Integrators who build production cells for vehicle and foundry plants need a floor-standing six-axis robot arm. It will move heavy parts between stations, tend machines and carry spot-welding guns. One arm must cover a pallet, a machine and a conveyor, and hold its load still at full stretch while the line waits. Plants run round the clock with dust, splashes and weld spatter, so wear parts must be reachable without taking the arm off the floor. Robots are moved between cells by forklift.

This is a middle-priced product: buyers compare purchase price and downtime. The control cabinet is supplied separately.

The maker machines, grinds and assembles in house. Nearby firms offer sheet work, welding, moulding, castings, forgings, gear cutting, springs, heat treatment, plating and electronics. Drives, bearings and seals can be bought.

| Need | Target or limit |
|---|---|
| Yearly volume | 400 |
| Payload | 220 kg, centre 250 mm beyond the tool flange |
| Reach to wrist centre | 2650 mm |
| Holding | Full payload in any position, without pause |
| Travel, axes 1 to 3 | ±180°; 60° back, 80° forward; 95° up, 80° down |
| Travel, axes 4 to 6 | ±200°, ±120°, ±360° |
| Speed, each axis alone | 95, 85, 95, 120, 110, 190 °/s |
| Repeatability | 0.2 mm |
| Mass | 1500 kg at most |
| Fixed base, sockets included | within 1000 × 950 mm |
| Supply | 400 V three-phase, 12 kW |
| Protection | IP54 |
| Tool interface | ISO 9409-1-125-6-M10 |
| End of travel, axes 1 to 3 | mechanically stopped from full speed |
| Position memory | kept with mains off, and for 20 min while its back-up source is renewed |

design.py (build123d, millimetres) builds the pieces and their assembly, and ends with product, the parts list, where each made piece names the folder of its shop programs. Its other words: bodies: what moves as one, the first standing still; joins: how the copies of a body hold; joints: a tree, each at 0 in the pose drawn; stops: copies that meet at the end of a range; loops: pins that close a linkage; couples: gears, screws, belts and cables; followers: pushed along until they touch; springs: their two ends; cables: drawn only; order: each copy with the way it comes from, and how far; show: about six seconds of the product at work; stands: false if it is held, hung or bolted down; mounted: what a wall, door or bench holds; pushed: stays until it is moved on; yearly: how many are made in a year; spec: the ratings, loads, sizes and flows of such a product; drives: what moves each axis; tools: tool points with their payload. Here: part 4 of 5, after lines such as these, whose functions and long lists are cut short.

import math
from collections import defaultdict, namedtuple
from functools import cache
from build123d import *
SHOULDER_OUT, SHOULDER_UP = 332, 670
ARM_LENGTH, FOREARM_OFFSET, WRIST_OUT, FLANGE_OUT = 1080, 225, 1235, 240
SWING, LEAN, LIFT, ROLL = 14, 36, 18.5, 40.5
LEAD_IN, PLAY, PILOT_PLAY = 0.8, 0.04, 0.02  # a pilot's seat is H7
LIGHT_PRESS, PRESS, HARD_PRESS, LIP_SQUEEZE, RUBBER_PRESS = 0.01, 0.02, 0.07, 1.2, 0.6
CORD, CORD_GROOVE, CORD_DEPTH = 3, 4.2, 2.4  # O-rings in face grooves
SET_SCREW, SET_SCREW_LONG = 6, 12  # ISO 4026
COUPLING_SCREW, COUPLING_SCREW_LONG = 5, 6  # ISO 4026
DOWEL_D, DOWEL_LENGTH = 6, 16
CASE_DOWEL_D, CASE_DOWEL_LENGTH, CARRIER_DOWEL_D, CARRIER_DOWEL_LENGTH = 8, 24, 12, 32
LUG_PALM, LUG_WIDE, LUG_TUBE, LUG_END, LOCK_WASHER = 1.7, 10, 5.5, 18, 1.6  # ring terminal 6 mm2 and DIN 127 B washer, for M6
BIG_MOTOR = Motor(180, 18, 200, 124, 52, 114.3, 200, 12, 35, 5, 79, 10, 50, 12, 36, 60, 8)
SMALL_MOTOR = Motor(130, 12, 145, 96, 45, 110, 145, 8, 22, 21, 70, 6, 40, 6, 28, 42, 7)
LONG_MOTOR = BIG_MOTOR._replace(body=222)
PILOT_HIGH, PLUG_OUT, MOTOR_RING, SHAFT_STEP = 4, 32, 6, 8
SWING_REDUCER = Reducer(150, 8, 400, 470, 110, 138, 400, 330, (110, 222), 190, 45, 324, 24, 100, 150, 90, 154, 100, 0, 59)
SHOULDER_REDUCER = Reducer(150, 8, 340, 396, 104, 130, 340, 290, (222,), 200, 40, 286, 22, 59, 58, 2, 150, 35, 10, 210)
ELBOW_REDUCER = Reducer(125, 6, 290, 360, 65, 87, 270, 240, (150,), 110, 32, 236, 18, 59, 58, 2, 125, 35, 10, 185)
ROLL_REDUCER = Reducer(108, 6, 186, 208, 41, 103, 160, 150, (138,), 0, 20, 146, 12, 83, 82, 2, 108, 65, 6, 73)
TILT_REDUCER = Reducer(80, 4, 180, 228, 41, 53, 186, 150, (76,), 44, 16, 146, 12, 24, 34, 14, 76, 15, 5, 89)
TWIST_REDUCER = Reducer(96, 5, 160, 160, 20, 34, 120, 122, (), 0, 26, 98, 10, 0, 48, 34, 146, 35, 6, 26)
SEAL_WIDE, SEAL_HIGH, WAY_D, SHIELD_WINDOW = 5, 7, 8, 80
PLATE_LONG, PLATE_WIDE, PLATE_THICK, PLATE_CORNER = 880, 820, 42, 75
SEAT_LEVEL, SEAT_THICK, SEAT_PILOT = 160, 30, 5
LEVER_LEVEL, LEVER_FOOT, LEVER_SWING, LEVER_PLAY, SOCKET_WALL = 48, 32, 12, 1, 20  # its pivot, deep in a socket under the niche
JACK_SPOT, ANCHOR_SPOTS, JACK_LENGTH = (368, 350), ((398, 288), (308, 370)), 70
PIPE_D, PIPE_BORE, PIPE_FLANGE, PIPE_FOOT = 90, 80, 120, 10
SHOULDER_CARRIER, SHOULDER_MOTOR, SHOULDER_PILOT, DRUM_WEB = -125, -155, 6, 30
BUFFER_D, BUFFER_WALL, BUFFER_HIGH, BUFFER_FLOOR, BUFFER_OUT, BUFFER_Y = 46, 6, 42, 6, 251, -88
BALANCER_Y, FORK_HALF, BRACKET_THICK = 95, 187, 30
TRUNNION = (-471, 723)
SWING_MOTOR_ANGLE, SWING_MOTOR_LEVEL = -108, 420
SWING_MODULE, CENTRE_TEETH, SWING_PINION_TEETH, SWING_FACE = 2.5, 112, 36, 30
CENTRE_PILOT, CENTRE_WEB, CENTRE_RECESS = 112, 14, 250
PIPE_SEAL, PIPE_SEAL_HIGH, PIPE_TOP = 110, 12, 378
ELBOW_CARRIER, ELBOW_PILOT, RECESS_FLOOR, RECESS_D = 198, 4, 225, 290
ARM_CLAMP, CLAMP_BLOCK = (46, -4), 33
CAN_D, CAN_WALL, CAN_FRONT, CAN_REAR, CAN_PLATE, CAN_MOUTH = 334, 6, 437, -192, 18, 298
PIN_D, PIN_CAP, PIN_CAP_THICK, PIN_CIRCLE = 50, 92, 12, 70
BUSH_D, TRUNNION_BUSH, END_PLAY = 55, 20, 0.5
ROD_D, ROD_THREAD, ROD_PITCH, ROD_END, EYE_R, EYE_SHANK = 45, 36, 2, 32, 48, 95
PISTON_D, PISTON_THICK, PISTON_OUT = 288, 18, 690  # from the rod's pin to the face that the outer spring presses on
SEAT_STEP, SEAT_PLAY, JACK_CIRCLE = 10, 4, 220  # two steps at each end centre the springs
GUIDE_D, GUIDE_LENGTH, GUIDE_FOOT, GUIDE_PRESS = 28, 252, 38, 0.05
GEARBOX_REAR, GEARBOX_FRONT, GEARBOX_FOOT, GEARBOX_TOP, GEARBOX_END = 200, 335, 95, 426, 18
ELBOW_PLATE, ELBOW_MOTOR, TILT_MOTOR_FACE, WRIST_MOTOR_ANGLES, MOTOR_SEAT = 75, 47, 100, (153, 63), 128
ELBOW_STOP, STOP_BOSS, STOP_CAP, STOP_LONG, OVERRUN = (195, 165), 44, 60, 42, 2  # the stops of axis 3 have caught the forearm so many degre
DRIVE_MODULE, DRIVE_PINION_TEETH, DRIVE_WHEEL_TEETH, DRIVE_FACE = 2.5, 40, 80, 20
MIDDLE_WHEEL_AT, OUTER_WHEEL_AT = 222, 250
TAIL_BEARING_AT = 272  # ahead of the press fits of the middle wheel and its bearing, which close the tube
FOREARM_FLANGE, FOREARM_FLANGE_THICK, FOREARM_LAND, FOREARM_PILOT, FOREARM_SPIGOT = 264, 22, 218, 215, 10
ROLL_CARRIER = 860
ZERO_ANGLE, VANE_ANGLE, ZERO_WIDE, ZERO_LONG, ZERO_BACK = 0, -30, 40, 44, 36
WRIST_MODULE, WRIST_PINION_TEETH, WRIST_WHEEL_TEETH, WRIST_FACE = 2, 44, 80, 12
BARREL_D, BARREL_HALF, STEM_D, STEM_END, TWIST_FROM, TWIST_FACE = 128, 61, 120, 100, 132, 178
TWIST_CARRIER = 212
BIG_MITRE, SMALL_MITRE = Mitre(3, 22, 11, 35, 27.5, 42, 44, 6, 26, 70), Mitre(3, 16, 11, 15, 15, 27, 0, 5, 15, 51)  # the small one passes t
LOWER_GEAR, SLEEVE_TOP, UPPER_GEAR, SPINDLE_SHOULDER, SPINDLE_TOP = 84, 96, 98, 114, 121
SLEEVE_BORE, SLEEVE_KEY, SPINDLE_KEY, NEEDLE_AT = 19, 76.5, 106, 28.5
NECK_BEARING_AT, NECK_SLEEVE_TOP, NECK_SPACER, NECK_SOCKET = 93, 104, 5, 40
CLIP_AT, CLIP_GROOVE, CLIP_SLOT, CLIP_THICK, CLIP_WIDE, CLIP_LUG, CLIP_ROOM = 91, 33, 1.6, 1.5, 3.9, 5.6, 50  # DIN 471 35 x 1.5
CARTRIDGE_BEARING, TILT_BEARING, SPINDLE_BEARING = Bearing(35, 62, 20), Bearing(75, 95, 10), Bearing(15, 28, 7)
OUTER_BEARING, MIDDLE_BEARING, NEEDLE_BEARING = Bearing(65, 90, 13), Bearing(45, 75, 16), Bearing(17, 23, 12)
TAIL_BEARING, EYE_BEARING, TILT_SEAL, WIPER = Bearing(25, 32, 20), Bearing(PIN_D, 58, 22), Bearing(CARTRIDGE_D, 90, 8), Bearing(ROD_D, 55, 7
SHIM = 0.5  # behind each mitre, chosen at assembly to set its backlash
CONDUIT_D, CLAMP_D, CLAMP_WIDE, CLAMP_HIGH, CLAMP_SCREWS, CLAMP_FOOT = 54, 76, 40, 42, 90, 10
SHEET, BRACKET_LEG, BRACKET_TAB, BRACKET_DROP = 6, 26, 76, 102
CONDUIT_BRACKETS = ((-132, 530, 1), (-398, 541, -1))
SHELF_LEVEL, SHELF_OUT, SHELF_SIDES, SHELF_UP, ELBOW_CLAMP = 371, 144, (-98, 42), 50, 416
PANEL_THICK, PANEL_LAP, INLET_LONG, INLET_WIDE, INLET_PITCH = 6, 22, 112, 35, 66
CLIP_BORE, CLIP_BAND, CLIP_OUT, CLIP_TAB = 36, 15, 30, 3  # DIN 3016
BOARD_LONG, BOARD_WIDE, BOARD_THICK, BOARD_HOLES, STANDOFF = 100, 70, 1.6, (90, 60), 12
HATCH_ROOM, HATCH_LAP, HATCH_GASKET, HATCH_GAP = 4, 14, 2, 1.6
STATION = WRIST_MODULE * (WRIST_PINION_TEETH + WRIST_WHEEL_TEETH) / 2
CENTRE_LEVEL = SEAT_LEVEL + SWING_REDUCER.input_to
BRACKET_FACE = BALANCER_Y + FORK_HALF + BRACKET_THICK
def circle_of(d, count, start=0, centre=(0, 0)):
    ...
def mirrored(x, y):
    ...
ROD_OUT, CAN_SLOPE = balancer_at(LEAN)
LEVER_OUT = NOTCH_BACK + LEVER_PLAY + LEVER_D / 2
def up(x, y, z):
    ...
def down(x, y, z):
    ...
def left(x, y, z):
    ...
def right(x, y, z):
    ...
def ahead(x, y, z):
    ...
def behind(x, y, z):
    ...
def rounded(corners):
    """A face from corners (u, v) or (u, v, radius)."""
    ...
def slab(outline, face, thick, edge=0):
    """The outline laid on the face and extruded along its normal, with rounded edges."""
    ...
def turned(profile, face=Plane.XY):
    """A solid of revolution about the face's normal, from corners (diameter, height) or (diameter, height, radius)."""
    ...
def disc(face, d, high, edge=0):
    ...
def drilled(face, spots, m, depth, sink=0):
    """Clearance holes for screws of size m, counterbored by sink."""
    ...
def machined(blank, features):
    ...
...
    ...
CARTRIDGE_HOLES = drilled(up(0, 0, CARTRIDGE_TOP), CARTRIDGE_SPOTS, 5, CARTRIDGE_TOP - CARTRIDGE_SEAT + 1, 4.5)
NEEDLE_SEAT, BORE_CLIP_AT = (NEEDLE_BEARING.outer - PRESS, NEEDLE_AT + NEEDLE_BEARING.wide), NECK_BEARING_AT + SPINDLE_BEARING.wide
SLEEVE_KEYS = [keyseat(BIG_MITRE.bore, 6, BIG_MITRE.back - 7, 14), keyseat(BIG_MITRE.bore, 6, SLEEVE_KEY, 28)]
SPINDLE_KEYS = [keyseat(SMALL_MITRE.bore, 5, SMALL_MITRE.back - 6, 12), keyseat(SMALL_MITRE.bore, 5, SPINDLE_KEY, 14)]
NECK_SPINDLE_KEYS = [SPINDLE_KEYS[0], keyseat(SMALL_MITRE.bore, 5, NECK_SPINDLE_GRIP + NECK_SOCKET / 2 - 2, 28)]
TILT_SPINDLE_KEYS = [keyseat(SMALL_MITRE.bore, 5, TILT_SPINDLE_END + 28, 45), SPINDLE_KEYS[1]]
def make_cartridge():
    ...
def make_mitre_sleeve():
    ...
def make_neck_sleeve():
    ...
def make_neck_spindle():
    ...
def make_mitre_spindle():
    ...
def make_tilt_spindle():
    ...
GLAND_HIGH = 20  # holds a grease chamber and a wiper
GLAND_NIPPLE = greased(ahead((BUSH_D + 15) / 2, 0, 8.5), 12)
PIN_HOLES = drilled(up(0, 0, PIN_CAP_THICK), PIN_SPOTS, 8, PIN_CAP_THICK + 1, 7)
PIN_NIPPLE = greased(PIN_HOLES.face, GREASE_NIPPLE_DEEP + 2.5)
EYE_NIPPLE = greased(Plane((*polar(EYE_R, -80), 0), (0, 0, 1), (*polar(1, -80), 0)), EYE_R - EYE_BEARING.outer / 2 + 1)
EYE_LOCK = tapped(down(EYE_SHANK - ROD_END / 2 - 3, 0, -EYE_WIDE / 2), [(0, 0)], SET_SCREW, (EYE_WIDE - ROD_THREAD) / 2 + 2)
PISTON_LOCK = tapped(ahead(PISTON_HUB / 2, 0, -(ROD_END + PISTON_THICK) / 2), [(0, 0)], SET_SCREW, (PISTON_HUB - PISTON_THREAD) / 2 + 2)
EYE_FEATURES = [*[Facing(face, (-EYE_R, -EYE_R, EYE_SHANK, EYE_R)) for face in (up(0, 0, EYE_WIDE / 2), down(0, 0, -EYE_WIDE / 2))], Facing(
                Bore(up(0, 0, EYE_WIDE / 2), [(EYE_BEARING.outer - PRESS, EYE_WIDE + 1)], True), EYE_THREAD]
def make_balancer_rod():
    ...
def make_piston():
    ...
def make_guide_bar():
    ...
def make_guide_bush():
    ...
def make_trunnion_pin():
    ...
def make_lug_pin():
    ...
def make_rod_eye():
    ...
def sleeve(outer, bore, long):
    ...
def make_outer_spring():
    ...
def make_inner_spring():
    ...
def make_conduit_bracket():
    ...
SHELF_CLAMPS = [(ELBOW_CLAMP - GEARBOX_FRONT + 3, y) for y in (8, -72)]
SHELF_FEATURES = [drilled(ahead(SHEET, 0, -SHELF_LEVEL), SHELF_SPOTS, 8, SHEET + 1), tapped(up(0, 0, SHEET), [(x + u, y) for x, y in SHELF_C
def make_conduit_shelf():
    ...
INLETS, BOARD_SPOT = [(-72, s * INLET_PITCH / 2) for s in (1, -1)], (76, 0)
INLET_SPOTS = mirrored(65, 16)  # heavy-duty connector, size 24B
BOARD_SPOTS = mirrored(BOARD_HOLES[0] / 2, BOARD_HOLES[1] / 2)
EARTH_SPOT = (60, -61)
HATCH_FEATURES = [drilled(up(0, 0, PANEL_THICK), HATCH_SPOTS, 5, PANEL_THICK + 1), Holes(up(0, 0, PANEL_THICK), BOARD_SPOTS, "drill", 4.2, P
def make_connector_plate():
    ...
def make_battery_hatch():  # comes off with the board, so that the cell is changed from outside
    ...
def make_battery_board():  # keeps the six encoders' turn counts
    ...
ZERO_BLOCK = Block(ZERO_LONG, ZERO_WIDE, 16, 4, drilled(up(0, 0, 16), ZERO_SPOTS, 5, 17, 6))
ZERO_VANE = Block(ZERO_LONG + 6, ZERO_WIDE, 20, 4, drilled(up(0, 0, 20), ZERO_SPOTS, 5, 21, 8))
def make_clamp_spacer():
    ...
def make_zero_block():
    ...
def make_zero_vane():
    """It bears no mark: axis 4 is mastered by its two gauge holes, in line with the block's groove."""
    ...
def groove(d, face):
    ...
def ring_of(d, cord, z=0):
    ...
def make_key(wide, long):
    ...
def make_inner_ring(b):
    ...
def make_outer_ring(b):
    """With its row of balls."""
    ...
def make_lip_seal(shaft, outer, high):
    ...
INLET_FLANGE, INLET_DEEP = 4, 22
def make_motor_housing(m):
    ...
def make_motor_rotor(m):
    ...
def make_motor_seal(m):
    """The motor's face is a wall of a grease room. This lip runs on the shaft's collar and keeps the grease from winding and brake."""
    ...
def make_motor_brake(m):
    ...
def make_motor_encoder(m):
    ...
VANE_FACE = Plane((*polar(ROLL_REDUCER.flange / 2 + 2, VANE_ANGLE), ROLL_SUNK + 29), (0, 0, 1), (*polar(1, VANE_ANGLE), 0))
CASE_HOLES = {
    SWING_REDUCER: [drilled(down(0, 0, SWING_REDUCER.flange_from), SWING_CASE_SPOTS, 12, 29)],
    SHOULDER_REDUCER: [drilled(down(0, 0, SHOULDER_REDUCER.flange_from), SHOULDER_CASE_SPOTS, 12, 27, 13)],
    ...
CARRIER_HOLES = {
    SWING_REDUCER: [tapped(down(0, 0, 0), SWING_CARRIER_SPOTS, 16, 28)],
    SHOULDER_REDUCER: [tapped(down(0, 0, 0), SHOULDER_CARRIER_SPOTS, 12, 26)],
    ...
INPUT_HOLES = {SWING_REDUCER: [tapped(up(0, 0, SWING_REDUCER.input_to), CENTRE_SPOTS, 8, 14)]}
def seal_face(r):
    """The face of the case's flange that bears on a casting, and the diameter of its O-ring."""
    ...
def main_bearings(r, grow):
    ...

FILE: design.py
def make_reducer_case(r):
    rear = [(r.input + 1, r.length), (r.input + 1, r.length - 5), (r.core + 1, r.length - 5)] if not r.ways or r is SHOULDER_REDUCER else [(r.core + 1, r.length)]
    flange = [(r.front, r.flange_from), (r.flange, r.flange_from)] if r.flange > r.front else []
    with BuildPart() as case:
        add(turned(broken([(r.front - PLAY * bool(flange), r.gap)] + [(d - PLAY * (d == r.front), z) for d, z in flange] + [(r.flange, r.flange_to), (r.back - PLAY, r.flange_to), (r.back - PLAY, r.length)] + rear
                          + [(r.core + 1, r.plate + 0.2), (r.carrier + 0.2, r.plate + 0.2), (r.carrier + 0.2, r.gap + SEAL_HIGH), (r.carrier + 2 * SEAL_WIDE, r.gap + SEAL_HIGH), (r.carrier + 2 * SEAL_WIDE, r.gap)], 0.3)))
        add(main_bearings(r, 0.2) + [groove(seal_face(r)[1], seal_face(r)[0])], mode=Mode.SUBTRACT)
        if r is SHOULDER_REDUCER:  # its end shield carries the tail of the long input, and has windows for the grease
            add([disc(up(u, v, r.length - 5), SHIELD_WINDOW, 6) for u, v in circle_of(r.ways, 6)], mode=Mode.SUBTRACT)
        if r is ROLL_REDUCER:
            add(slab(rounded(mirrored(16, ZERO_WIDE / 2)), VANE_FACE.offset(-8), 8))
    return machined(case.part, CASE_HOLES[r])


def sun_level(r):
    """Where the input's gear meets the gears of the crankshafts."""
    return (max(r.input_from, r.plate) + r.length - 6) / 2


def make_reducer_carrier(r):
    """With the two main bearings, the crankshafts and the two cycloid discs."""
    top, sun, start = r.length - 6, sun_level(r), max(r.input_from - 0.2, 0)
    nose = [(r.throat, -4), (TILT_SPIGOT - PLAY, -4), (TILT_SPIGOT - PLAY, 0)] if r is TILT_REDUCER else [(r.throat, 0)]
    inside = [(r.input + 0.1, top), (r.input + 0.1, sun + 4.2), (r.input + 9, sun + 4.2), (r.input + 9, sun - 4.2), (r.input + 0.1, sun - 4.2), (r.input + 0.1, start), (r.throat, start)]
    middle = (r.plate + top) / 2
    with BuildPart() as carrier:
        add(turned(nose + [(r.carrier - 1, 0), (r.carrier - PLAY, 0.5), (r.carrier - PLAY, r.plate), (r.core, r.plate), (r.core, top)] + inside))
        add(main_bearings(r, 0))
        add(Pos(0, 0, middle - 1) * sleeve(r.core + 2, r.core - r.ball, 2), mode=Mode.SUBTRACT)
        for d in r.rings:
            add(groove(d, down(0, 0, 0)), mode=Mode.SUBTRACT)
        if r.ways:
            add([disc(up(u, v, -5), WAY_D, r.length) for u, v in circle_of(r.ways, 3, 90)], mode=Mode.SUBTRACT)
        if r.ways and r is not TILT_REDUCER:
            add(sleeve(r.ways + WAY_D + 2, r.ways - WAY_D - 2, 4), mode=Mode.SUBTRACT)
    return machined(carrier.part, CARRIER_HOLES[r])


def make_reducer_input(r):
    sun = sun_level(r)
    outside = [(r.input, sun - 4), (r.input + 8, sun + 4), (r.input, r.input_to)] + [(CENTRE_PILOT - PLAY, r.input_to + 10)] * (r is SWING_REDUCER)
    with BuildPart() as gear:
        add(turned(stepped(outside, [(r.bore + 0.05, None)], r.input_from)))
        if r.key:
            add(keyway(r.bore, r.key, 0, r.input_to + 1), mode=Mode.SUBTRACT)
    return machined(gear.part, INPUT_HOLES.get(r, []))


def make_reducer_seal(r):
    return make_lip_seal(r.carrier - LIP_SQUEEZE, r.carrier + 2 * SEAL_WIDE + 0.2, SEAL_HIGH)


TURNTABLE = Rot(0, 0, 180)
BASE = TURNTABLE * Rot(0, 0, SWING)
ARM = TURNTABLE * Pos(SHOULDER_OUT, 0, SHOULDER_UP) * Rot(0, -LEAN, 0)
ELBOW = ARM * Pos(0, 0, ARM_LENGTH) * Rot(0, LEAN - LIFT, 0)
FOREARM = ELBOW * GEARBOX_FACE.location
WRIST = ELBOW * Pos(WRIST_OUT, 0, FOREARM_OFFSET) * Rot(ROLL, 0, 0)
SHAFTS = ELBOW * ahead(0, 0, FOREARM_OFFSET).location * Rot(0, 0, ROLL)
CAN = TURNTABLE * Pos(TRUNNION[0], BALANCER_Y, TRUNNION[1]) * Rot(0, CAN_SLOPE, 0)

PLACES, BODIES, JOINS, ORDER, SCREWS = defaultdict(list), defaultdict(list), [], [], {}
BODIES["base"] = []


def lift(z):
    return Pos(0, 0, z)


def spin(angle):
    return Rot(0, 0, angle)


def spot(place, x=0, y=0, z=0):
    return [round(v, 3) for v in (place * Pos(x, y, z)).position]


def way(place, x=0, y=0, z=1):
    return [round(v, 6) for v in ((place * Pos(x, y, z)).position - place.position).normalized()]


def fit(piece, body, *places):
    """Notes copies of a piece on a body, and gives their names."""
    names = [f"{piece}-{len(PLACES[piece]) + k + 1}" for k in range(len(places))]
    PLACES[piece] += places
    BODIES[body] += names
    return names


def put(copies, place=None, travel=0, side=1):
    """A step of the order: the copies come along the place's z, from that side."""
    return {"put": copies, "from": way(place, z=side), "travel": travel} if place else {"put": copies}


def group(name, *steps):
    ORDER.append({"group": name, "steps": list(steps)})
    return ["@" + name]


def pressed(piece, *others):
    JOINS.extend([piece[0], other[0], "press"] for other in others)
    return piece


def at_holes(frame, holes, above=0):
    return [frame * holes.face.location * Pos(u, v, above - holes.sink) for u, v in holes.spots]


def screws(m, long, body, places, finish="black"):
    name = f"Screw M{m}x{long}" + " painted" * (finish == "painted")
    SCREWS[name] = (m, long)
    return put(fit(name, body, *places), places[0], long + 5)


def from_the_side(copies, travel, frame, holes):
    """Round a slim neck, each copy is brought in from the side, then along its axis."""
    face = frame * holes.face.location
    return [{"put": [copy], "path": [[travel * c for c in way(face)], [200 * c for c in way(face, u, v, 0)]]} for copy, (u, v) in zip(copies, holes.spots)]


def screws_round(m, long, body, frame, holes):
    return from_the_side(screws(m, long, body, at_holes(frame, holes), "painted")["put"], long + 1, frame, holes)


def plugs(body, frame, holes, piece="Grease plug"):
    return [put(fit(piece, body, *places), places[0], 15) for places in (at_holes(frame, h) for h in holes)]


def key(body, frame, seat):
    place = frame * Plane((seat.d / 2 - seat.depth, 0, seat.middle), (0, 0, 1), (1, 0, 0)).location
    return put(fit(f"Key {seat.wide}x{seat.long}", body, place), place, 10)


def bearing(name, place, outer_body, housing, inner_body, shaft):
    return pressed(fit(name + " outer ring", outer_body, place), housing) + pressed(fit(name + " inner ring", inner_body, place), shaft)


def o_ring(d, body, place):
    return put(fit(f"O-ring {d - CORD:.0f}x{CORD}", body, place * lift(CORD / 2 - CORD_DEPTH)), place, 10)


def meshing(angle, teeth, toward, mate_teeth):
    """The angle of a gear that lies toward that side of one with a tooth at this angle."""
    return toward + 180 + 180 / mate_teeth - (angle - toward) * teeth / mate_teeth


def motor(m, body, rotor_body, place, angle=0, long=None):
    """Its steps up to the O-ring, its housing and rotor, and the step of its screws."""
    name = {BIG_MOTOR: "Big motor", LONG_MOTOR: "Long motor", SMALL_MOTOR: "Small motor"}[m]
    housing, rotor = fit(name + " housing", body, place), fit(name + " rotor", rotor_body, place * spin(angle))
    seal = fit(name + " seal", body, place * lift(PILOT_HIGH - m.seal_high))
    steps = [put(housing + rotor + fit(name + " brake", body, place) + fit(name + " encoder", body, place) + seal), o_ring(m.pilot + MOTOR_RING, body, place)]
    return steps, housing + rotor, screws(m.screw, long or (20 if m is SMALL_MOTOR else 35), body, at_holes(place, drilled(down(0, 0, -m.flange), motor_spots(m), m.screw, 0)))


def reducer(name, r, place, case_body, carrier_body, input_body, input_angle=0, carrier=None):
    """Its steps up to the O-rings, and its case, carrier and input. carrier: its place, if it is turned against the case."""
    parts = fit(name + " case", case_body, place) + fit(name + " carrier", carrier_body, carrier or place) + fit(name + " input", input_body, place * spin(input_angle))
    face, d = seal_face(r)
    steps = [put(parts + fit(name + " seal", case_body, place * lift(r.gap))), o_ring(d, case_body, place * face.location)]
    return steps + [o_ring(ring, carrier_body, place * down(0, 0, 0).location) for ring in r.rings], parts


def angle_in(frame, place):
    """The angle of the place's x about the frame's z."""
    x = way(frame.inverse() * place, 1, 0, 0)
    return math.degrees(math.atan2(x[1], x[0]))


def end_screw(m, body, place, washer, long):
    return [put(fit(washer, body, place), place, 40), screws(m.end_screw, long, body, [place * lift(WASHERS[washer][2])])]


def clamp(body, place, long=16):
    return [put(fit("Conduit clamp", body, place), place, 30), screws(6, long, body, [place * Pos(u, v, CLAMP_FOOT) for u, v in CLAMP_SPOTS])]


def retainers(body, frame, holes):
    places = at_holes(frame, holes)
    return [put(fit("Retaining washer", body, *places), places[0], 10), screws(5, 10, body, [place * lift(WASHERS["Retaining washer"][2]) for place in places])]


def set_screw(body, frame, hole, sunk):
    place = frame * hole.face.location * lift(-sunk)
    return put(fit("Set screw", body, place), place, SET_SCREW_LONG + 5)


def earth(body, place):
    return [put(fit("Earth lug", body, place), place, 15), put(fit("Lock washer", body, place * lift(LUG_PALM)), place, 15), screws(6, 10, body, [place * lift(LUG_PALM + LOCK_WASHER)])]


def nipples(body, frame, *holes):
    return plugs(body, frame, holes, "Grease nipple")


def dowels(piece, long, body, face, spots, host):
    """A diamond pin's lands stand square to its radius from the face's origin."""
    places = [face * Pos(u, v, -long / 2) * spin(math.degrees(math.atan2(v, u))) for u, v in spots]
    return put([name for place in places for name in pressed(fit(piece, body, place), host)], face, long)


def stop_cap(body, place, boss):
    return put(pressed(fit("Stop cap", body, place), boss), place, STOP_LONG + 5)


WASHERS = {"Big end washer": (44, 13.5, 4), "Small end washer": (28, 6.6, 3), "Retaining washer": (15, 5.3, 1.2), "Flange washer": (20, 10.5, 2),
           "Shim": (21, 15.1, SHIM), "Cartridge shim": (61.9, 50, SHIM), "Neck spacer": (19, 15.1, NECK_SPACER)}
# Screws are of class 12.9 and torqued; the twenty on the forearm's flange to 35 kN, which is 160 MPa under their hardened washers.
# All screws but the earth screws, and all set screws, plugs and studs, go in with thread-locker, which also seals those that reach a grease room,
# and both wrist covers and the cartridges' flanges lie on liquid gasket; neither is drawn

# ---------------------------------------------------------------- base and axis 1
base = fit("Base", "base", BASE)
jacks = at_holes(BASE, JACK_HOLES)
pipe = fit("Cable pipe", "base", BASE * lift(SEAT_LEVEL - PIPE_FOOT))
ORDER += [put(base), put(fit("Jack nut", "base", *jacks), BASE, 30), put(fit("Jack screw", "base", *[p * lift(JACK_LENGTH + 2 - PLATE_THICK) for p in jacks]), BASE, 80),
          put(pressed(pipe, base), BASE, 160), *plugs("base", BASE, [BASE_DRAIN], "Drain plug")]
LEVER, LEVER_PIN = BASE * Pos(LEVER_OUT, 0, LEVER_LEVEL), BASE * LEVER_FACE.location
stop_lever = fit("Stop lever", "stop lever", LEVER)
ORDER += [put(group("stop lever", put(stop_lever), stop_cap("stop lever", LEVER * lift(CAP_LEVEL), stop_lever)), BASE, 300),
          put(pressed(fit("Stop pin", "base", LEVER_PIN), base), LEVER_PIN, STOP_PIN_LONG + 5)]
lever_cap = BODIES["stop lever"][-1]
turntable = fit("Turntable", "turntable", TURNTABLE)
SWING_UNIT = TURNTABLE * lift(SEAT_LEVEL)
steps, swing_parts = reducer("Swing reducer", SWING_REDUCER, SWING_UNIT, "turntable", "base", "centre wheel", carrier=BASE * lift(SEAT_LEVEL))
centre_wheel = fit("Centre wheel", "centre wheel", TURNTABLE * lift(CENTRE_LEVEL))
swing_unit = group("swing reducer", *steps, put(centre_wheel, TURNTABLE, 30), screws(8, 25, "centre wheel", at_holes(TURNTABLE * lift(CENTRE_LEVEL), CENTRE_HOLES)))
table = group("turntable", put(turntable), put(swing_unit, TURNTABLE, 80, -1), screws(12, 50, "turntable", at_holes(SWING_UNIT, CASE_HOLES[SWING_REDUCER][0])))
ORDER += [put(table, TURNTABLE, 260), screws(16, 55, "base", at_holes(BASE, SWING_CARRIER_HOLES)),
          put(pressed(fit("Pipe seal", "turntable", TURNTABLE * PIPE_SEAL_FACE.location * Rot(180, 0, 0)), turntable), TURNTABLE, 25),
          *[put(pressed(fit("Pipe grommet", "base", place), pipe), place, 30) for place in (BASE * lift(PIPE_TOP), BASE * down(0, 0, SEAT_LEVEL - PIPE_FOOT).location)]]
MOTOR_1 = TURNTABLE * Plane(SWING_MOTOR_FACE.origin, (0, -1, 0), (0, 0, -1)).location
turn = angle_in(MOTOR_1, TURNTABLE * spin(meshing(0, CENTRE_TEETH, SWING_MOTOR_ANGLE, SWING_PINION_TEETH)))
steps, motor_1, fixing = motor(BIG_MOTOR, "turntable", "rotor 1", MOTOR_1, turn)
PINION_1 = MOTOR_1 * spin(turn) * lift(BIG_MOTOR.collar)
swing_pinion = fit("Swing pinion", "rotor 1", PINION_1)
ORDER += [put(group("motor 1", *steps, put(swing_pinion, MOTOR_1, 90), *end_screw(BIG_MOTOR, "rotor 1", PINION_1 * lift(SWING_PINION_SEAT), "Big end washer", 30)), TURNTABLE, 500), fixing]
ORDER += plugs("turntable", TURNTABLE, [DECK_PLUGS, DRUM_PLUG])
for place in (TURNTABLE * face.location for face in STOP_FACES):
    ORDER += [put(fit("Buffer", "turntable", place), place, 25), screws(8, 20, "turntable", [place * lift(BUFFER_FLOOR)], "painted")]

# ---------------------------------------------------------------- axis 2
lower_arm, HOOD = fit("Lower arm", "arm", ARM), ARM * HOOD_FACE.location
SHOULDER_UNIT, SHOULDER_FIXED = ARM * left(0, SHOULDER_CARRIER, 0).location, TURNTABLE * shoulder(SHOULDER_CARRIER, left).location
MOTOR_2 = TURNTABLE * shoulder(SHOULDER_MOTOR, left).location * spin(180)
steps, shoulder_parts = reducer("Shoulder reducer", SHOULDER_REDUCER, SHOULDER_UNIT, "arm", "turntable", "rotor 2", angle_in(SHOULDER_UNIT, MOTOR_2), SHOULDER_FIXED)
shoulder_unit = group("shoulder reducer", *steps)
arm = group("lower arm", put(lower_arm), put(shoulder_unit, SHOULDER_UNIT, 170, -1), screws(12, 35, "arm", at_holes(SHOULDER_UNIT, CASE_HOLES[SHOULDER_REDUCER][0])),
            *plugs("arm", ARM, [DISC_PLUGS, HEAD_PLUG]), stop_cap("arm", ARM * HEAD_STOP_FACE.location, lower_arm), put(fit("Conduit fitting", "arm", HOOD), HOOD, 25))

ORDER += [{"put": arm, "path": [[85 * v for v in way(SHOULDER_FIXED)], [-300, 0, 600]]}, screws(12, 40, "turntable", at_holes(TURNTABLE, SHOULDER_CARRIER_HOLES))]
steps, motor_2, fixing = motor(LONG_MOTOR, "turntable", "rotor 2", MOTOR_2)
ORDER += [put(group("motor 2", *steps), MOTOR_2, 240, -1), fixing]

# ---------------------------------------------------------------- balancer
can = fit("Balancer can", "can", CAN)
CAN_AXIS = CAN * ahead(0, 0, 0).location
ROD, LID = CAN_AXIS * lift(ROD_OUT - PISTON_OUT), CAN_AXIS * lift(CAN_REAR)
EYE = CAN * Plane((ROD_OUT, 0, 0), (-1, 0, 0), (0, 1, 0)).location
GLAND = CAN_AXIS * lift(CAN_FRONT - 2) * spin(-90)
rod, eye, piston, guide_bush = fit("Balancer rod", "rod", ROD), fit("Rod eye", "rod", EYE), fit("Piston", "rod", ROD), fit("Guide bush", "can", GLAND)
springs = fit("Outer spring", "can", ROD) + fit("Inner spring", "can", ROD * lift(SEAT_STEP))
plunger = group("rod", put(rod), put(pressed(fit("Guide bar bush", "rod", ROD * lift(-ROD_END)), rod), ROD, 30, -1), put(piston, ROD, 60, -1), set_screw("rod", ROD, PISTON_LOCK, 0))
rod_eye = group("rod eye", put(eye), *[put(pressed(fit("Eye bearing", "rod", place * lift(-EYE_BEARING.wide - 1)), eye), place, 35) for place in (EYE * face.face.location for face in EYE_FEATURES[:2])],
                *nipples("rod", EYE, EYE_NIPPLE))
balancer_lid = fit("Balancer lid", "can", LID)
lid = group("lid", put(balancer_lid), put(pressed(fit("Guide bar", "can", LID * GUIDE_SEAT.location), balancer_lid), LID, GUIDE_FOOT + 5), screws(8, 20, "can", at_holes(LID, GUIDE_SCREW), "painted"))
balancer = group("balancer", put(can), put(pressed(guide_bush, can), CAN_AXIS, 45), *nipples("can", GLAND, GLAND_NIPPLE),
                 put(pressed(fit("Rod wiper", "can", GLAND * lift(GLAND_HIGH - WIPER.wide)), guide_bush), CAN_AXIS, 15),
                 *[put(pressed(fit("Trunnion bush", "can", CAN * face.location * lift(-TRUNNION_BUSH - END_PLAY)), can), CAN * face.location, 30) for face in CAN_TRUNNIONS],
                 put(springs, CAN_AXIS, 640, -1), put(plunger, CAN_AXIS, 830, -1), put(rod_eye, CAN_AXIS, 45), set_screw("rod", EYE, EYE_LOCK, 0), put(lid, CAN_AXIS, 310, -1), screws(8, 25, "can", at_holes(LID, LID_HOLES), "painted"))
# The balancer is closed in a press, and a split spacer behind its eye holds the rod out until it is pinned; here it goes together at its fitted length
ORDER += [put(balancer, CAN_AXIS, 900, -1)]
for piece, body, place, travel in [("Trunnion pin", "turntable", TURNTABLE * face.location, 70) for face in TRUNNION_FACES] + [("Lug pin", "arm", ARM * ROD_PIN_FACE.location * lift(-PIN_CAP_THICK - 4), 225)]:
    ORDER += [put(fit(piece, body, place), place, travel), screws(8, 20, body, at_holes(place, PIN_HOLES), "painted")] + (nipples(body, place, PIN_NIPPLE) if piece == "Trunnion pin" else [])

# ---------------------------------------------------------------- axis 3
elbow_housing = fit("Elbow housing", "elbow", ELBOW)
ELBOW_UNIT, MOTOR_3 = ELBOW * right(0, ELBOW_CARRIER, 0).location, ELBOW * left(0, ELBOW_MOTOR, 0).location * spin(180)
steps, elbow_parts = reducer("Elbow reducer", ELBOW_REDUCER, ELBOW_UNIT, "elbow", "arm", "rotor 3", angle_in(ELBOW_UNIT, MOTOR_3), ARM * elbow_axis(ELBOW_CARRIER, right).location * spin(45))
elbow_unit = group("elbow reducer", *steps)
elbow = group("elbow", put(elbow_housing), put(elbow_unit, ELBOW_UNIT, 115, -1), screws(10, 30, "elbow", at_holes(ELBOW_UNIT, CASE_HOLES[ELBOW_REDUCER][0]), "painted"),
              *plugs("elbow", ELBOW, ELBOW_PLUGS), stop_cap("elbow", ELBOW * ELBOW_STOP_FACE.location, elbow_housing))
ORDER += [put(elbow, ELBOW_UNIT, 280), screws(12, 35, "arm", at_holes(ARM, ELBOW_CARRIER_HOLES), "painted")]
steps, motor_3, fixing = motor(BIG_MOTOR, "elbow", "rotor 3", MOTOR_3, long=30)
ORDER += [put(group("motor 3", *steps), MOTOR_3, 360, -1), fixing]

# ---------------------------------------------------------------- forearm, its shafts and the three wrist motors
forearm = fit("Forearm", "elbow", FOREARM)
ROLL_UNIT, ROLL_FIXED = SHAFTS * lift(ROLL_CARRIER), FOREARM * lift(ROLL_CARRIER - GEARBOX_FRONT)
steps, roll_parts = reducer("Roll reducer", ROLL_REDUCER, ROLL_UNIT, "wrist", "elbow", "outer shaft", carrier=ROLL_FIXED)
roll_unit = group("roll reducer", *steps)
outer_shaft, middle_shaft, inner_shaft = fit("Outer shaft", "outer shaft", SHAFTS), fit("Middle shaft", "middle shaft", SHAFTS), fit("Inner shaft", "inner shaft", SHAFTS)
outer_wheel = pressed(fit("Outer wheel", "outer shaft", SHAFTS * lift(OUTER_WHEEL_AT)), outer_shaft)
middle_wheel = pressed(fit("Middle wheel", "middle shaft", SHAFTS * lift(MIDDLE_WHEEL_AT)), middle_shaft)
outer = group("outer shaft", put(outer_shaft), put(bearing("Outer bearing", SHAFTS * lift(GEARBOX_FRONT - FOREARM_SPIGOT), "elbow", forearm, "outer shaft", outer_shaft), SHAFTS, 80, -1),
              *[key("outer shaft", SHAFTS, seat) for seat in OUTER_KEYS])
middle = group("middle shaft", put(middle_shaft), put(bearing("Middle bearing", SHAFTS * lift(OUTER_WHEEL_AT), "outer shaft", outer_wheel, "middle shaft", middle_shaft), SHAFTS, 55, -1),
               key("middle shaft", SHAFTS, MIDDLE_KEYS[0]), put(pressed(fit("Tail bearing", "middle shaft", SHAFTS * lift(TAIL_BEARING_AT)), middle_shaft), SHAFTS, 80, -1))
tube = group("forearm", put(forearm), dowels("Carrier dowel", CARRIER_DOWEL_LENGTH, "elbow", ROLL_FIXED, ROLL_DOWELS, forearm), put(roll_unit, SHAFTS, 55), screws(10, 110, "elbow", at_holes(ROLL_FIXED, CARRIER_HOLES[ROLL_REDUCER][0])),
             put(outer, SHAFTS, 670, -1), *retainers("elbow", FOREARM, OUTER_RETAINERS), put(outer_wheel, SHAFTS, 80, -1),
             put(middle, SHAFTS, 810, -1), *retainers("outer shaft", SHAFTS * lift(OUTER_WHEEL_AT), MIDDLE_RETAINERS), put(middle_wheel, SHAFTS, 40, -1))
ORDER += [dowels("Diamond pin", DOWEL_LENGTH, "elbow", FOREARM, FOREARM_DOWEL, elbow_housing), o_ring(FOREARM_RING, "elbow", FOREARM),
          put(tube, SHAFTS, 130), *from_the_side(fit("Flange washer", "elbow", *at_holes(FOREARM, FOREARM_HOLES)), 10, FOREARM, FOREARM_HOLES),
          *screws_round(10, 40, "elbow", FOREARM * lift(WASHERS["Flange washer"][2]), FOREARM_HOLES)]
MOTOR_4, MOTOR_6, MOTOR_5 = (ELBOW * Plane(face.origin, (0, -1, 0), (1, 0, 0)).location for face in WRIST_MOTOR_FACES)
wrist_motors, drive_pinions = {}, {}
for axis, place, toward, seat in ((6, MOTOR_6, WRIST_MOTOR_ANGLES[1], lift(0)), (4, MOTOR_4, WRIST_MOTOR_ANGLES[0], lift(DRIVE_PINION_LONG) * Rot(180, 0, 0))):  # the pinion of axis 4 is turned round
    turn = meshing(ROLL, DRIVE_WHEEL_TEETH, toward, DRIVE_PINION_TEETH) + 180
    steps, wrist_motors[axis], fixing = motor(SMALL_MOTOR, "elbow", f"rotor {axis}", place, turn)
    collar = place * spin(turn) * lift(SMALL_MOTOR.collar)
    drive_pinions[axis] = fit("Drive pinion", f"rotor {axis}", collar * seat)
    ORDER += [put(group(f"motor {axis}", *steps, put(drive_pinions[axis], place, 60), *end_screw(SMALL_MOTOR, f"rotor {axis}", collar * lift(DRIVE_PINION_LONG), "Small end washer", 16)), place, 200, -1), fixing]

# ---------------------------------------------------------------- wrist
def cartridge(name, frame, angle, housing_body, body):
    """The steps for a sleeve with its mitre gear in its bearing cartridge, and the copies of cartridge, sleeve and mitre."""
    shaft = frame * spin(angle)
    shell, sleeve_ = fit("Cartridge", housing_body, frame), fit("Neck sleeve" if name == "neck" else "Mitre sleeve", body, shaft)
    mitre = pressed(fit("Big mitre", body, shaft), sleeve_)
    # The bearing is pressed by its outer ring into the cartridge, which stands on its flange; then by its inner ring, through the cartridge's bore, onto the sleeve
    housed = group(f"{name} bearing", put(shell), put(fit("Cartridge shim", housing_body, frame * lift(SLEEVE_HUB)), frame, 30, -1),
                   put(bearing("Cartridge bearing", frame * lift(BIG_MITRE.back), housing_body, shell, body, sleeve_), frame, 30, -1))
    steps = [put(sleeve_), key(body, shaft, SLEEVE_KEYS[0]), put(mitre, frame, 25, -1), put(housed, frame, 70),
             {"put": key(body, shaft, SLEEVE_KEYS[1])["put"], "path": [[(SLEEVE_KEYS[1].depth + 0.5) * c for c in way(shaft, 1, 0, 0)], [50 * c for c in way(shaft)]]}]
    if name != "twist":
        steps.insert(1, put(pressed(fit("Needle bearing", body, frame * lift(NEEDLE_AT)), sleeve_), frame, 20, -1))
    return steps, shell, sleeve_, mitre


def mitre_spindle(piece, frame, body, seats):
    spindle = fit(piece, body, frame)
    mitre = pressed(fit("Small mitre", body, frame), spindle)
    steps = [put(spindle), put(fit("Shim", body, frame * lift(SMALL_MITRE.back)), frame, 20, -1), key(body, frame, seats[0]), put(mitre, frame, 20, -1)]
    return [put(group(piece.lower(), *steps), frame, 135, -1), key(body, frame, seats[1])], spindle, mitre


def cartridge_screws(body, frame):
    return screws(5, 12, body, at_holes(frame, CARTRIDGE_HOLES))


NECK, CROSS = WRIST * behind(-STATION, 0, 0).location, WRIST * left(-STATION, 0, 0).location * spin(180)
HUB, TWIST = WRIST * left(0, 0, 0).location * spin(180), WRIST * ahead(0, 0, 0).location
CROSS_SLEEVE, CROSS_SPINDLE = 180 / BIG_MITRE.teeth, 180 / SMALL_MITRE.teeth
HUB_SLEEVE, HUB_SPINDLE = (meshing(angle, WRIST_PINION_TEETH, 180, WRIST_WHEEL_TEETH) for angle in (CROSS_SLEEVE, CROSS_SPINDLE))
TWIST_SLEEVE = 180 + CROSS_SLEEVE - HUB_SLEEVE
wrist_body, tilt_housing, wrist_cover = fit("Wrist body", "wrist", WRIST), fit("Tilt housing", "tilt", WRIST), fit("Wrist cover", "wrist", WRIST)

steps, _, neck_sleeve, neck_mitre = cartridge("neck", NECK, 0, "wrist", "middle shaft")
more, neck_spindle, neck_small_mitre = mitre_spindle("Neck spindle", NECK, "inner shaft", NECK_SPINDLE_KEYS)
neck = group("neck cartridge", *steps, more[0], put(bearing("Spindle bearing", NECK * lift(NECK_BEARING_AT), "middle shaft", neck_sleeve, "inner shaft", neck_spindle), NECK, 60),
             put(fit("Bore clip", "middle shaft", NECK * lift(BORE_CLIP_AT + 0.05)), NECK, 50), put(fit("Neck spacer", "inner shaft", NECK * lift(BORE_CLIP_AT)), NECK, 50), more[1],
             put(pressed(inner_shaft, neck_spindle), NECK, 50), key("inner shaft", SHAFTS, INNER_KEYS[0]))
steps, _, _, cross_mitre = cartridge("cross", CROSS, CROSS_SLEEVE, "wrist", "cross sleeve")
more, cross_spindle, cross_small_mitre = mitre_spindle("Mitre spindle", CROSS * spin(CROSS_SPINDLE), "cross spindle", SPINDLE_KEYS)
cross = group("cross cartridge", *steps, more[0])
cross_key = more[1]
steps, _, _, hub_mitre = cartridge("hub", HUB, HUB_SLEEVE, "wrist", "hub sleeve")
hub = group("hub cartridge", *steps)
steps, _, _, twist_mitre = cartridge("twist", TWIST, TWIST_SLEEVE, "tilt", "twist input")
twist = group("twist cartridge", *steps)

TWIST_UNIT, FLANGE = WRIST * behind(TWIST_CARRIER, 0, 0).location, TWIST * lift(TWIST_CARRIER)
steps, twist_parts = reducer("Twist reducer", TWIST_REDUCER, TWIST_UNIT, "tilt", "flange", "twist input", -TWIST_SLEEVE)
twist_unit, tool_flange = group("twist reducer", *steps), fit("Tool flange", "flange", FLANGE)
TILT_SUPPORT = HUB * lift(BARREL_HALF - TILT_BEARING.wide)  # its inner ring floats on the cartridge, since the reducer's bearings locate the axis
hand = group("tilt housing", put(tilt_housing), put(twist, TWIST, 170), cartridge_screws("tilt", TWIST),
             dowels("Case dowel", CASE_DOWEL_LENGTH, "tilt", TWIST * lift(TWIST_FACE), TWIST_DOWELS, tilt_housing), put(twist_unit, TWIST, 130), *screws_round(6, 25, "tilt", WRIST, TWIST_HOLES),
             dowels("Diamond pin", DOWEL_LENGTH, "flange", FLANGE, TOOL_DOWEL, twist_parts[1:]),
             put(tool_flange, TWIST, 20), screws(8, 30, "flange", at_holes(FLANGE, TOOL_FIXING_HOLES)), *plugs("tilt", WRIST, TILT_PLUGS),
             put(pressed(fit("Tilt seal", "tilt", TILT_SUPPORT * lift(-0.5) * Rot(180, 0, 0)), tilt_housing), HUB, 25),
             put(pressed(fit("Tilt bearing outer ring", "tilt", TILT_SUPPORT), tilt_housing) + fit("Tilt bearing inner ring", "wrist", TILT_SUPPORT), HUB, 20))

TILT_UNIT, TILT_SHAFT = WRIST * right(0, -BARREL_HALF, 0).location, HUB * spin(HUB_SPINDLE)
tilt_spindle = fit("Tilt spindle", "tilt spindle", TILT_SHAFT)
steps, tilt_parts = reducer("Tilt reducer", TILT_REDUCER, TILT_UNIT, "wrist", "tilt", "tilt spindle", angle_in(TILT_UNIT, TILT_SHAFT))
tilt_unit = group("tilt reducer", *steps, dowels("Carrier dowel", CARRIER_DOWEL_LENGTH, "tilt", TILT_UNIT * down(0, 0, 0).location, TILT_DOWELS, tilt_parts[1:]))
REDUCER_LID = TILT_UNIT * lift(TILT_REDUCER.length)
sleeve_pinion = fit("Sleeve pinion", "cross sleeve", CROSS * spin(CROSS_SLEEVE) * lift(SLEEVE_HUB))
sleeve_wheel = fit("Sleeve wheel", "hub sleeve", HUB * spin(HUB_SLEEVE) * lift(SLEEVE_HUB))
circlips = fit("Circlip", "cross sleeve", CROSS * lift(CLIP_AT + 0.05)) + fit("Circlip", "hub sleeve", HUB * lift(CLIP_AT + 0.05))
spindle_pinion = pressed(fit("Spindle pinion", "cross spindle", CROSS * spin(CROSS_SPINDLE) * lift(UPPER_GEAR)), cross_spindle)
spindle_wheel = pressed(fit("Spindle wheel", "tilt spindle", TILT_SHAFT * lift(UPPER_GEAR)), tilt_spindle)
spindle = group("tilt spindle", put(tilt_spindle), key("tilt spindle", TILT_SHAFT, TILT_SPINDLE_KEYS[0]))
neck_body = group("wrist body", put(wrist_body), put(neck, NECK, 140), cartridge_screws("wrist", NECK))
ORDER += [put(neck_body, SHAFTS, 820), *screws_round(8, 30, "wrist", WRIST, WRIST_HOLES)]
steps, wrist_motors[5], fixing = motor(SMALL_MOTOR, "elbow", "inner shaft", MOTOR_5, ROLL + 180)
coupling = fit("Coupling", "inner shaft", SHAFTS * lift(COUPLING_FROM))
ON_THE_KEY = SHAFTS * lift(COUPLING_FROM) * COUPLING_LOCK.face.location * lift(MOTOR_KEY_TOP + COUPLING_SCREW_LONG - COUPLING_D / 2)
ORDER += [put(group("motor 5", *steps, put(coupling, SHAFTS, 60), put(fit("Coupling screw", "inner shaft", ON_THE_KEY), ON_THE_KEY, COUPLING_SCREW_LONG + 5)), MOTOR_5, 260, -1), fixing,
          put(cross, HUB, 100), cartridge_screws("wrist", CROSS), put(hand, TWIST, 200), put(hub, HUB, 90), cartridge_screws("wrist", HUB),
          put(sleeve_pinion, HUB, 70), put(sleeve_wheel, HUB, 70), put(circlips, HUB, 35), put(spindle, HUB, 270, -1),
          put(tilt_unit, TILT_UNIT, 90), screws(10, 80, "tilt", at_holes(TILT_UNIT, CARRIER_HOLES[TILT_REDUCER][0])), screws(8, 25, "wrist", at_holes(TILT_UNIT, CASE_HOLES[TILT_REDUCER][0]), "painted"),
          cross_key, key("tilt spindle", TILT_SHAFT, TILT_SPINDLE_KEYS[1]), put(spindle_pinion, HUB, 35), put(spindle_wheel, HUB, 35),
          put(bearing("Spindle bearing", CROSS * lift(SPINDLE_SHOULDER), "wrist", wrist_cover, "cross spindle", cross_spindle), HUB, 15),
          put(bearing("Spindle bearing", HUB * lift(SPINDLE_SHOULDER), "wrist", wrist_cover, "tilt spindle", tilt_spindle), HUB, 15),
          *[dowels(piece, DOWEL_LENGTH, "wrist", WRIST * JOINT_FACE.location, [hole], wrist_body) for piece, hole in zip(("Diamond pin", "Dowel"), OVAL_DOWELS)],
          put(wrist_cover, HUB, 45), screws(5, 20, "wrist", at_holes(WRIST, COVER_HOLES), "painted"), *plugs("wrist", WRIST, [COVER_PLUG, *WRIST_PLUGS]),
          put(fit("Reducer cover", "wrist", REDUCER_LID), TILT_UNIT, 15), screws(5, 16, "wrist", at_holes(REDUCER_LID, REDUCER_COVER_HOLES), "painted"), *plugs("wrist", REDUCER_LID, [REDUCER_COVER_PLUG])]
for piece, body, place, size, long in (("Zero block", "elbow", FOREARM * ZERO_BLOCK_FACE.location, ZERO_BLOCK, 20), ("Zero vane", "wrist", ROLL_UNIT * VANE_FACE.location, ZERO_VANE, 20)):
    ORDER += [put(fit(piece, body, place), place, 25), screws(5, long, body, at_holes(place, size.holes))]

# ---------------------------------------------------------------- what carries the harness
CLAMPS = []
for x, z, side in CONDUIT_BRACKETS:  # one piece, turned over for the rear one
    place = TURNTABLE * Plane((x, BRACKET_FACE + SHEET * (side > 0), z), (side, 0, 0), (0, -side, 0)).location
    face = TURNTABLE * left(x, BRACKET_FACE + SHEET, z).location
    CLAMPS.append(face * Pos(0, BRACKET_DROP) * spin(90))
    ORDER += [put(fit("Conduit bracket", "turntable", place), face, 20), screws(6, 16, "turntable", [face * Pos(side * u, v) for u, v in TAB_SPOTS]), *clamp("turntable", CLAMPS[-1])]
SPACER, SHELF = ARM * ARM_CLAMP_FACE.location, ELBOW * Pos(GEARBOX_FRONT - 3, 0, SHELF_LEVEL)
ORDER += [put(fit("Clamp spacer", "arm", SPACER), SPACER, 20), *clamp("arm", SPACER * lift(CLAMP_BLOCK), 55),
          put(fit("Conduit shelf", "elbow", SHELF), SHELF, 70), screws(8, 16, "elbow", at_holes(SHELF, SHELF_FEATURES[0])),
          *[step for x, y in SHELF_CLAMPS for step in clamp("elbow", SHELF * Pos(x, y, SHEET))], *clamp("elbow", ELBOW * LAST_CLAMP_FACE.location, 20)]
LEAD_CLIP, LUGS = TURNTABLE * LEAD_CLIP_HOLE.face.location, {"turntable": TURNTABLE * TURNTABLE_EARTH.face.location, "arm": ARM * ARM_EARTH.face.location, "elbow": ELBOW * ELBOW_EARTH.face.location}
ORDER += [put(fit("Lead clip", "turntable", LEAD_CLIP), LEAD_CLIP, 15), screws(6, 12, "turntable", [LEAD_CLIP * lift(CLIP_TAB)]), *[step for body, place in LUGS.items() for step in earth(body, place)]]
PANEL = BASE * PANEL_HOLES.face.location
HATCH = PANEL * Pos(*BOARD_SPOT, PANEL_THICK + HATCH_GAP)
BOARD = HATCH * lift(PANEL_THICK - STANDOFF) * Rot(180, 0, 0)
EARTH = PANEL * Pos(*EARTH_SPOT) * Rot(0, 180, 0)
plate, gasket, hatch, hatch_gasket = fit("Connector plate", "base", PANEL), fit("Panel gasket", "base", PANEL), fit("Battery hatch", "base", HATCH), fit("Hatch gasket", "base", HATCH)
JOINS += [[gasket[0], plate[0], "glue"], [hatch_gasket[0], hatch[0], "glue"]]
inlets, GRIP, LUGS["base"] = [PANEL * Pos(x, y, PANEL_THICK) for x, y in INLETS], BASE * GRIP_FACE.location, BASE * BASE_EARTH.face.location

panel = group("connector plate", put(plate), put(gasket, PANEL, 10, -1), put(fit("Power inlet", "base", inlets[0]) + fit("Signal inlet", "base", inlets[1]), PANEL, 35),
              screws(4, 10, "base", [p * Pos(u, v, INLET_FLANGE) for p in inlets for u, v in INLET_SPOTS]), *earth("base", EARTH))
battery = group("battery hatch", put(hatch), put(hatch_gasket, PANEL, 10, -1), put([name for u, v in BOARD_SPOTS for name in pressed(fit("Standoff", "base", BOARD * Pos(u, v, -STANDOFF)), hatch)], PANEL, 20),
                put(fit("Battery board", "base", BOARD), BOARD, 20), screws(3, 8, "base", [BOARD * Pos(u, v, BOARD_THICK) for u, v in BOARD_SPOTS]))
ORDER += [*earth("base", LUGS["base"]), put(pressed(fit("Harness clamp", "base", GRIP), base), GRIP, 40, -1), put(panel, PANEL, 60), screws(6, 16, "base", at_holes(BASE, PANEL_HOLES, PANEL_THICK)),
          put(battery, PANEL, 50), screws(5, 16, "base", at_holes(HATCH, HATCH_FEATURES[0]))]

# ================================================================ assembly
BEARINGS = {"Outer bearing": (OUTER_BEARING, "deep-groove ball bearing 6913-2RS", 220), "Middle bearing": (MIDDLE_BEARING, "deep-groove ball bearing 6009-2RS", 245),
            "Cartridge bearing": (CARTRIDGE_BEARING, "double-row angular-contact ball bearing 3007-2RS", 210), "Tilt bearing": (TILT_BEARING, "thin section ball bearing 6815-2RS", 150),
            "Spindle bearing": (SPINDLE_BEARING, "deep-groove ball bearing 6902-2RS", 17)}
REDUCERS = {"Swing reducer": (SWING_REDUCER, "hollow cycloidal reducer, 4900 N m, 12000 at start and stop, moment 30 kN m", 112),
            "Shoulder reducer": (SHOULDER_REDUCER, "two-stage cycloidal reducer, 7000 N m, 17500 at start and stop, moment 15 kN m", 92),
            "Elbow reducer": (ELBOW_REDUCER, "two-stage cycloidal reducer, 5500 N m, 12500 at start and stop, moment 11 kN m", 60),
            "Roll reducer": (ROLL_REDUCER, "sealed hollow cycloidal reducer, 1300 N m, 3000 at start and stop, moment 4 kN m", 21),
            "Tilt reducer": (TILT_REDUCER, "two-stage cycloidal reducer, 1300 N m, 3000 at start and stop, moment 3.4 kN m", 14.5),
            "Twist reducer": (TWIST_REDUCER, "sealed two-stage cycloidal reducer, 700 N m, 1700 at start and stop, moment 2 kN m", 9.5)}
MOTORS = {"Big motor": (BIG_MOTOR, "AC servo motor 180 frame, 400 V, 5.5 kW, 35 N m at 1500 rpm, 90 N m peak, 3000 rpm at most, with shaft seal, thermal protector, 24 V brake 50 N m and 17-bit absolute encoder", 24),
          "Long motor": (LONG_MOTOR, "AC servo motor 180 frame, 400 V, 7.5 kW, 48 N m at 1500 rpm, 119 N m peak, 3000 rpm at most, with shaft seal, thermal protector, 24 V brake 72 N m and 17-bit absolute encoder", 30),
          "Small motor": (SMALL_MOTOR, "AC servo motor 130 frame, 400 V, 2.5 kW, 12 N m at 2000 rpm, 36 N m peak, 3000 rpm at most, with shaft seal, thermal protector, 24 V brake 18 N m and 17-bit absolute encoder", 9.5)}
O_RINGS = {f"O-ring {d - CORD:.0f}x{CORD}": d for d in [m.pilot + MOTOR_RING for m, *_ in MOTORS.values()] + [d for r, *_ in REDUCERS.values() for d in (seal_face(r)[1], *r.rings)] + [FOREARM_RING]}


def copies(piece, shape):
    return [place * shape for place in PLACES[piece]]


if __name__ == "__main__":
    assembly = Compound(children=[
        *copies("Base", make_base()),  # Base
        *copies("Turntable", make_turntable()),  # Turntable
        *copies("Lower arm", make_lower_arm()),  # Lower arm
        *copies("Elbow housing", make_elbow_housing()),  # Elbow housing
        *copies("Wrist body", make_wrist_body()),  # Wrist body
        *copies("Tilt housing", make_tilt_housing()),  # Tilt housing
        *copies("Balancer can", make_balancer_can()),  # Balancer can
        *copies("Balancer lid", make_balancer_lid()),  # Balancer lid
        *copies("Rod eye", make_rod_eye()),  # Rod eye
        *copies("Forearm", make_forearm()),  # Forearm
        *copies("Wrist cover", make_wrist_cover()),  # Wrist cover
        *copies("Centre wheel", make_centre_wheel()),  # Centre wheel
        *copies("Swing pinion", make_swing_pinion()),  # Swing pinion
        *copies("Drive pinion", make_drive_pinion()),  # Drive pinion
        *copies("Outer wheel", make_outer_wheel()),  # Outer wheel
        *copies("Middle wheel", make_middle_wheel()),  # Middle wheel
        *copies("Sleeve pinion", make_sleeve_pinion()),  # Sleeve pinion
        *copies("Sleeve wheel", make_sleeve_wheel()),  # Sleeve wheel
        *copies("Spindle pinion", make_spindle_pinion()),  # Spindle pinion
        *copies("Spindle wheel", make_spindle_wheel()),  # Spindle wheel
        *copies("Mitre spindle", make_mitre_spindle()),  # Mitre spindle
        *copies("Neck spindle", make_neck_spindle()),  # Neck spindle
        *copies("Tilt spindle", make_tilt_spindle()),  # Tilt spindle
        *copies("Outer shaft", make_outer_shaft()),  # Outer shaft
        *copies("Middle shaft", make_middle_shaft()),  # Middle shaft
        *copies("Inner shaft", make_inner_shaft()),  # Inner shaft
        *copies("Mitre sleeve", make_mitre_sleeve()),  # Mitre sleeve
        *copies("Neck sleeve", make_neck_sleeve()),  # Neck sleeve
        *copies("Coupling", make_coupling()),  # Coupling
        *copies("Cartridge", make_cartridge()),  # Cartridge
        *copies("Cable pipe", make_cable_pipe()),  # Cable pipe
        *copies("Stop pin", make_stop_pin()),  # Stop pin
        *copies("Stop lever", make_stop_lever()),  # Stop lever
        *copies("Buffer", make_buffer()),  # Buffer
        *copies("Guide bar", make_guide_bar()),  # Guide bar
        *copies("Piston", make_piston()),  # Piston
        *copies("Tool flange", make_tool_flange()),  # Tool flange
        *copies("Balancer rod", make_balancer_rod()),  # Balancer rod
        *copies("Trunnion pin", make_trunnion_pin()),  # Trunnion pin
        *copies("Lug pin", make_lug_pin()),  # Lug pin
        *copies("Guide bush", make_guide_bush()),  # Guide bush
        *copies("Outer spring", make_outer_spring()),  # Outer spring
        *copies("Inner spring", make_inner_spring()),  # Inner spring
        *copies("Reducer cover", make_reducer_cover()),  # Reducer cover
        *copies("Clamp spacer", make_clamp_spacer()),  # Clamp spacer
        *copies("Zero vane", make_zero_vane()),  # Zero vane
        *copies("Zero block", make_zero_block()),  # Zero block
        *copies("Conduit bracket", make_conduit_bracket()),  # Conduit bracket
        *copies("Conduit shelf", make_conduit_shelf()),  # Conduit shelf
        *copies("Connector plate", make_connector_plate()),  # Connector plate
        *copies("Battery hatch", make_battery_hatch()),  # Battery hatch
        *copies("Battery board", make_battery_board()),  # Battery board
        *copies("Big motor housing", make_motor_housing(BIG_MOTOR)),  # Big motor housing
        *copies("Big motor rotor", make_motor_rotor(BIG_MOTOR)),  # Big motor rotor
        *copies("Big motor brake", make_motor_brake(BIG_MOTOR)),  # Big motor brake
        *copies("Big motor encoder", make_motor_encoder(BIG_MOTOR)),  # Big motor encoder
        *copies("Big motor seal", make_motor_seal(BIG_MOTOR)),  # Big motor seal
        *copies("Long motor housing", make_motor_housing(LONG_MOTOR)),  # Long motor housing
        *copies("Long motor rotor", make_motor_rotor(LONG_MOTOR)),  # Long motor rotor
        *copies("Long motor brake", make_motor_brake(LONG_MOTOR)),  # Long motor brake
        *copies("Long motor encoder", make_motor_encoder(LONG_MOTOR)),  # Long motor encoder
        *copies("Long motor seal", make_motor_seal(LONG_MOTOR)),  # Long motor seal
        *copies("Small motor housing", make_motor_housing(SMALL_MOTOR)),  # Small motor housing
        *copies("Small motor rotor", make_motor_rotor(SMALL_MOTOR)),  # Small motor rotor
        *copies("Small motor brake", make_motor_brake(SMALL_MOTOR)),  # Small motor brake
        *copies("Small motor encoder", make_motor_encoder(SMALL_MOTOR)),  # Small motor encoder
        *copies("Small motor seal", make_motor_seal(SMALL_MOTOR)),  # Small motor seal
        *copies("Swing reducer case", make_reducer_case(SWING_REDUCER)),  # Swing reducer case
        *copies("Swing reducer carrier", make_reducer_carrier(SWING_REDUCER)),  # Swing reducer carrier
        *copies("Swing reducer input", make_reducer_input(SWING_REDUCER)),  # Swing reducer input
        *copies("Swing reducer seal", make_reducer_seal(SWING_REDUCER)),  # Swing reducer seal
        *copies("Shoulder reducer case", make_reducer_case(SHOULDER_REDUCER)),  # Shoulder reducer case
        *copies("Shoulder reducer carrier", make_reducer_carrier(SHOULDER_REDUCER)),  # Shoulder reducer carrier
        *copies("Shoulder reducer input", make_reducer_input(SHOULDER_REDUCER)),  # Shoulder reducer input
        *copies("Shoulder reducer seal", make_reducer_seal(SHOULDER_REDUCER)),  # Shoulder reducer seal
        *copies("Elbow reducer case", make_reducer_case(ELBOW_REDUCER)),  # Elbow reducer case
        *copies("Elbow reducer carrier", make_reducer_carrier(ELBOW_REDUCER)),  # Elbow reducer carrier
        *copies("Elbow reducer input", make_reducer_input(ELBOW_REDUCER)),  # Elbow reducer input
        *copies("Elbow reducer seal", make_reducer_seal(ELBOW_REDUCER)),  # Elbow reducer seal
        *copies("Roll reducer case", make_reducer_case(ROLL_REDUCER)),  # Roll reducer case
        *copies("Roll reducer carrier", make_reducer_carrier(ROLL_REDUCER)),  # Roll reducer carrier
        *copies("Roll reducer input", make_reducer_input(ROLL_REDUCER)),  # Roll reducer input
        *copies("Roll reducer seal", make_reducer_seal(ROLL_REDUCER)),  # Roll reducer seal
        *copies("Tilt reducer case", make_reducer_case(TILT_REDUCER)),  # Tilt reducer case
        *copies("Tilt reducer carrier", make_reducer_carrier(TILT_REDUCER)),  # Tilt reducer carrier
        *copies("Tilt reducer input", make_reducer_input(TILT_REDUCER)),  # Tilt reducer input
        *copies("Tilt reducer seal", make_reducer_seal(TILT_REDUCER)),  # Tilt reducer seal
        *copies("Twist reducer case", make_reducer_case(TWIST_REDUCER)),  # Twist reducer case
        *copies("Twist reducer carrier", make_reducer_carrier(TWIST_REDUCER)),  # Twist reducer carrier
        *copies("Twist reducer input", make_reducer_input(TWIST_REDUCER)),  # Twist reducer input
        *copies("Twist reducer seal", make_reducer_seal(TWIST_REDUCER)),  # Twist reducer seal
        *copies("Outer bearing outer ring", make_outer_ring(OUTER_BEARING)),  # Outer bearing outer ring
        *copies("Outer bearing inner ring", make_inner_ring(OUTER_BEARING)),  # Outer bearing inner ring
        *copies("Middle bearing outer ring", make_outer_ring(MIDDLE_BEARING)),  # Middle bearing outer ring
        *copies("Middle bearing inner ring", make_inner_ring(MIDDLE_BEARING)),  # Middle bearing inner ring
        *copies("Cartridge bearing outer ring", make_outer_ring(CARTRIDGE_BEARING)),  # Cartridge bearing outer ring
        *copies("Cartridge bearing inner ring", make_inner_ring(CARTRIDGE_BEARING)),  # Cartridge bearing inner ring
        *copies("Tilt bearing outer ring", make_outer_ring(TILT_BEARING)),  # Tilt bearing outer ring
        *copies("Tilt bearing inner ring", make_inner_ring(TILT_BEARING)),  # Tilt bearing inner ring
        *copies("Spindle bearing outer ring", make_outer_ring(SPINDLE_BEARING)),  # Spindle bearing outer ring
        *copies("Spindle bearing inner ring", make_inner_ring(SPINDLE_BEARING)),  # Spindle bearing inner ring
        *copies("O-ring 73x3", ring_of(O_RINGS["O-ring 73x3"], CORD)),  # O-ring 73x3
        *copies("O-ring 107x3", ring_of(O_RINGS["O-ring 107x3"], CORD)),  # O-ring 107x3
        *copies("O-ring 113x3", ring_of(O_RINGS["O-ring 113x3"], CORD)),  # O-ring 113x3
        *copies("O-ring 117x3", ring_of(O_RINGS["O-ring 117x3"], CORD)),  # O-ring 117x3
        *copies("O-ring 124x3", ring_of(O_RINGS["O-ring 124x3"], CORD)),  # O-ring 124x3
        *copies("O-ring 135x3", ring_of(O_RINGS["O-ring 135x3"], CORD)),  # O-ring 135x3
        *copies("O-ring 147x3", ring_of(O_RINGS["O-ring 147x3"], CORD)),  # O-ring 147x3
        *copies("O-ring 164x3", ring_of(O_RINGS["O-ring 164x3"], CORD)),  # O-ring 164x3
        *copies("O-ring 186x3", ring_of(O_RINGS["O-ring 186x3"], CORD)),  # O-ring 186x3
        *copies("O-ring 216x3", ring_of(O_RINGS["O-ring 216x3"], CORD)),  # O-ring 216x3
        *copies("O-ring 219x3", ring_of(O_RINGS["O-ring 219x3"], CORD)),  # O-ring 219x3
        *copies("O-ring 274x3", ring_of(O_RINGS["O-ring 274x3"], CORD)),  # O-ring 274x3
        *copies("O-ring 344x3", ring_of(O_RINGS["O-ring 344x3"], CORD)),  # O-ring 344x3
        *copies("O-ring 404x3", ring_of(O_RINGS["O-ring 404x3"], CORD)),  # O-ring 404x3
        *copies("Key 6x20", make_key(6, 20)),  # Key 6x20
        *copies("Key 6x14", make_key(6, 14)),  # Key 6x14
        *copies("Key 5x12", make_key(5, 12)),  # Key 5x12
        *copies("Key 5x14", make_key(5, 14)),  # Key 5x14
        *copies("Key 6x28", make_key(6, 28)),  # Key 6x28
        *copies("Key 6x40", make_key(6, 40)),  # Key 6x40
        *copies("Key 5x28", make_key(5, 28)),  # Key 5x28
        *copies("Key 5x45", make_key(5, 45)),  # Key 5x45
        *copies("Big end washer", sleeve(*WASHERS["Big end washer"])),  # Big end washer
        *copies("Small end washer", sleeve(*WASHERS["Small end washer"])),  # Small end washer
        *copies("Retaining washer", sleeve(*WASHERS["Retaining washer"])),  # Retaining washer
        *copies("Shim", sleeve(*WASHERS["Shim"])),  # Shim
        *copies("Cartridge shim", sleeve(*WASHERS["Cartridge shim"])),  # Cartridge shim
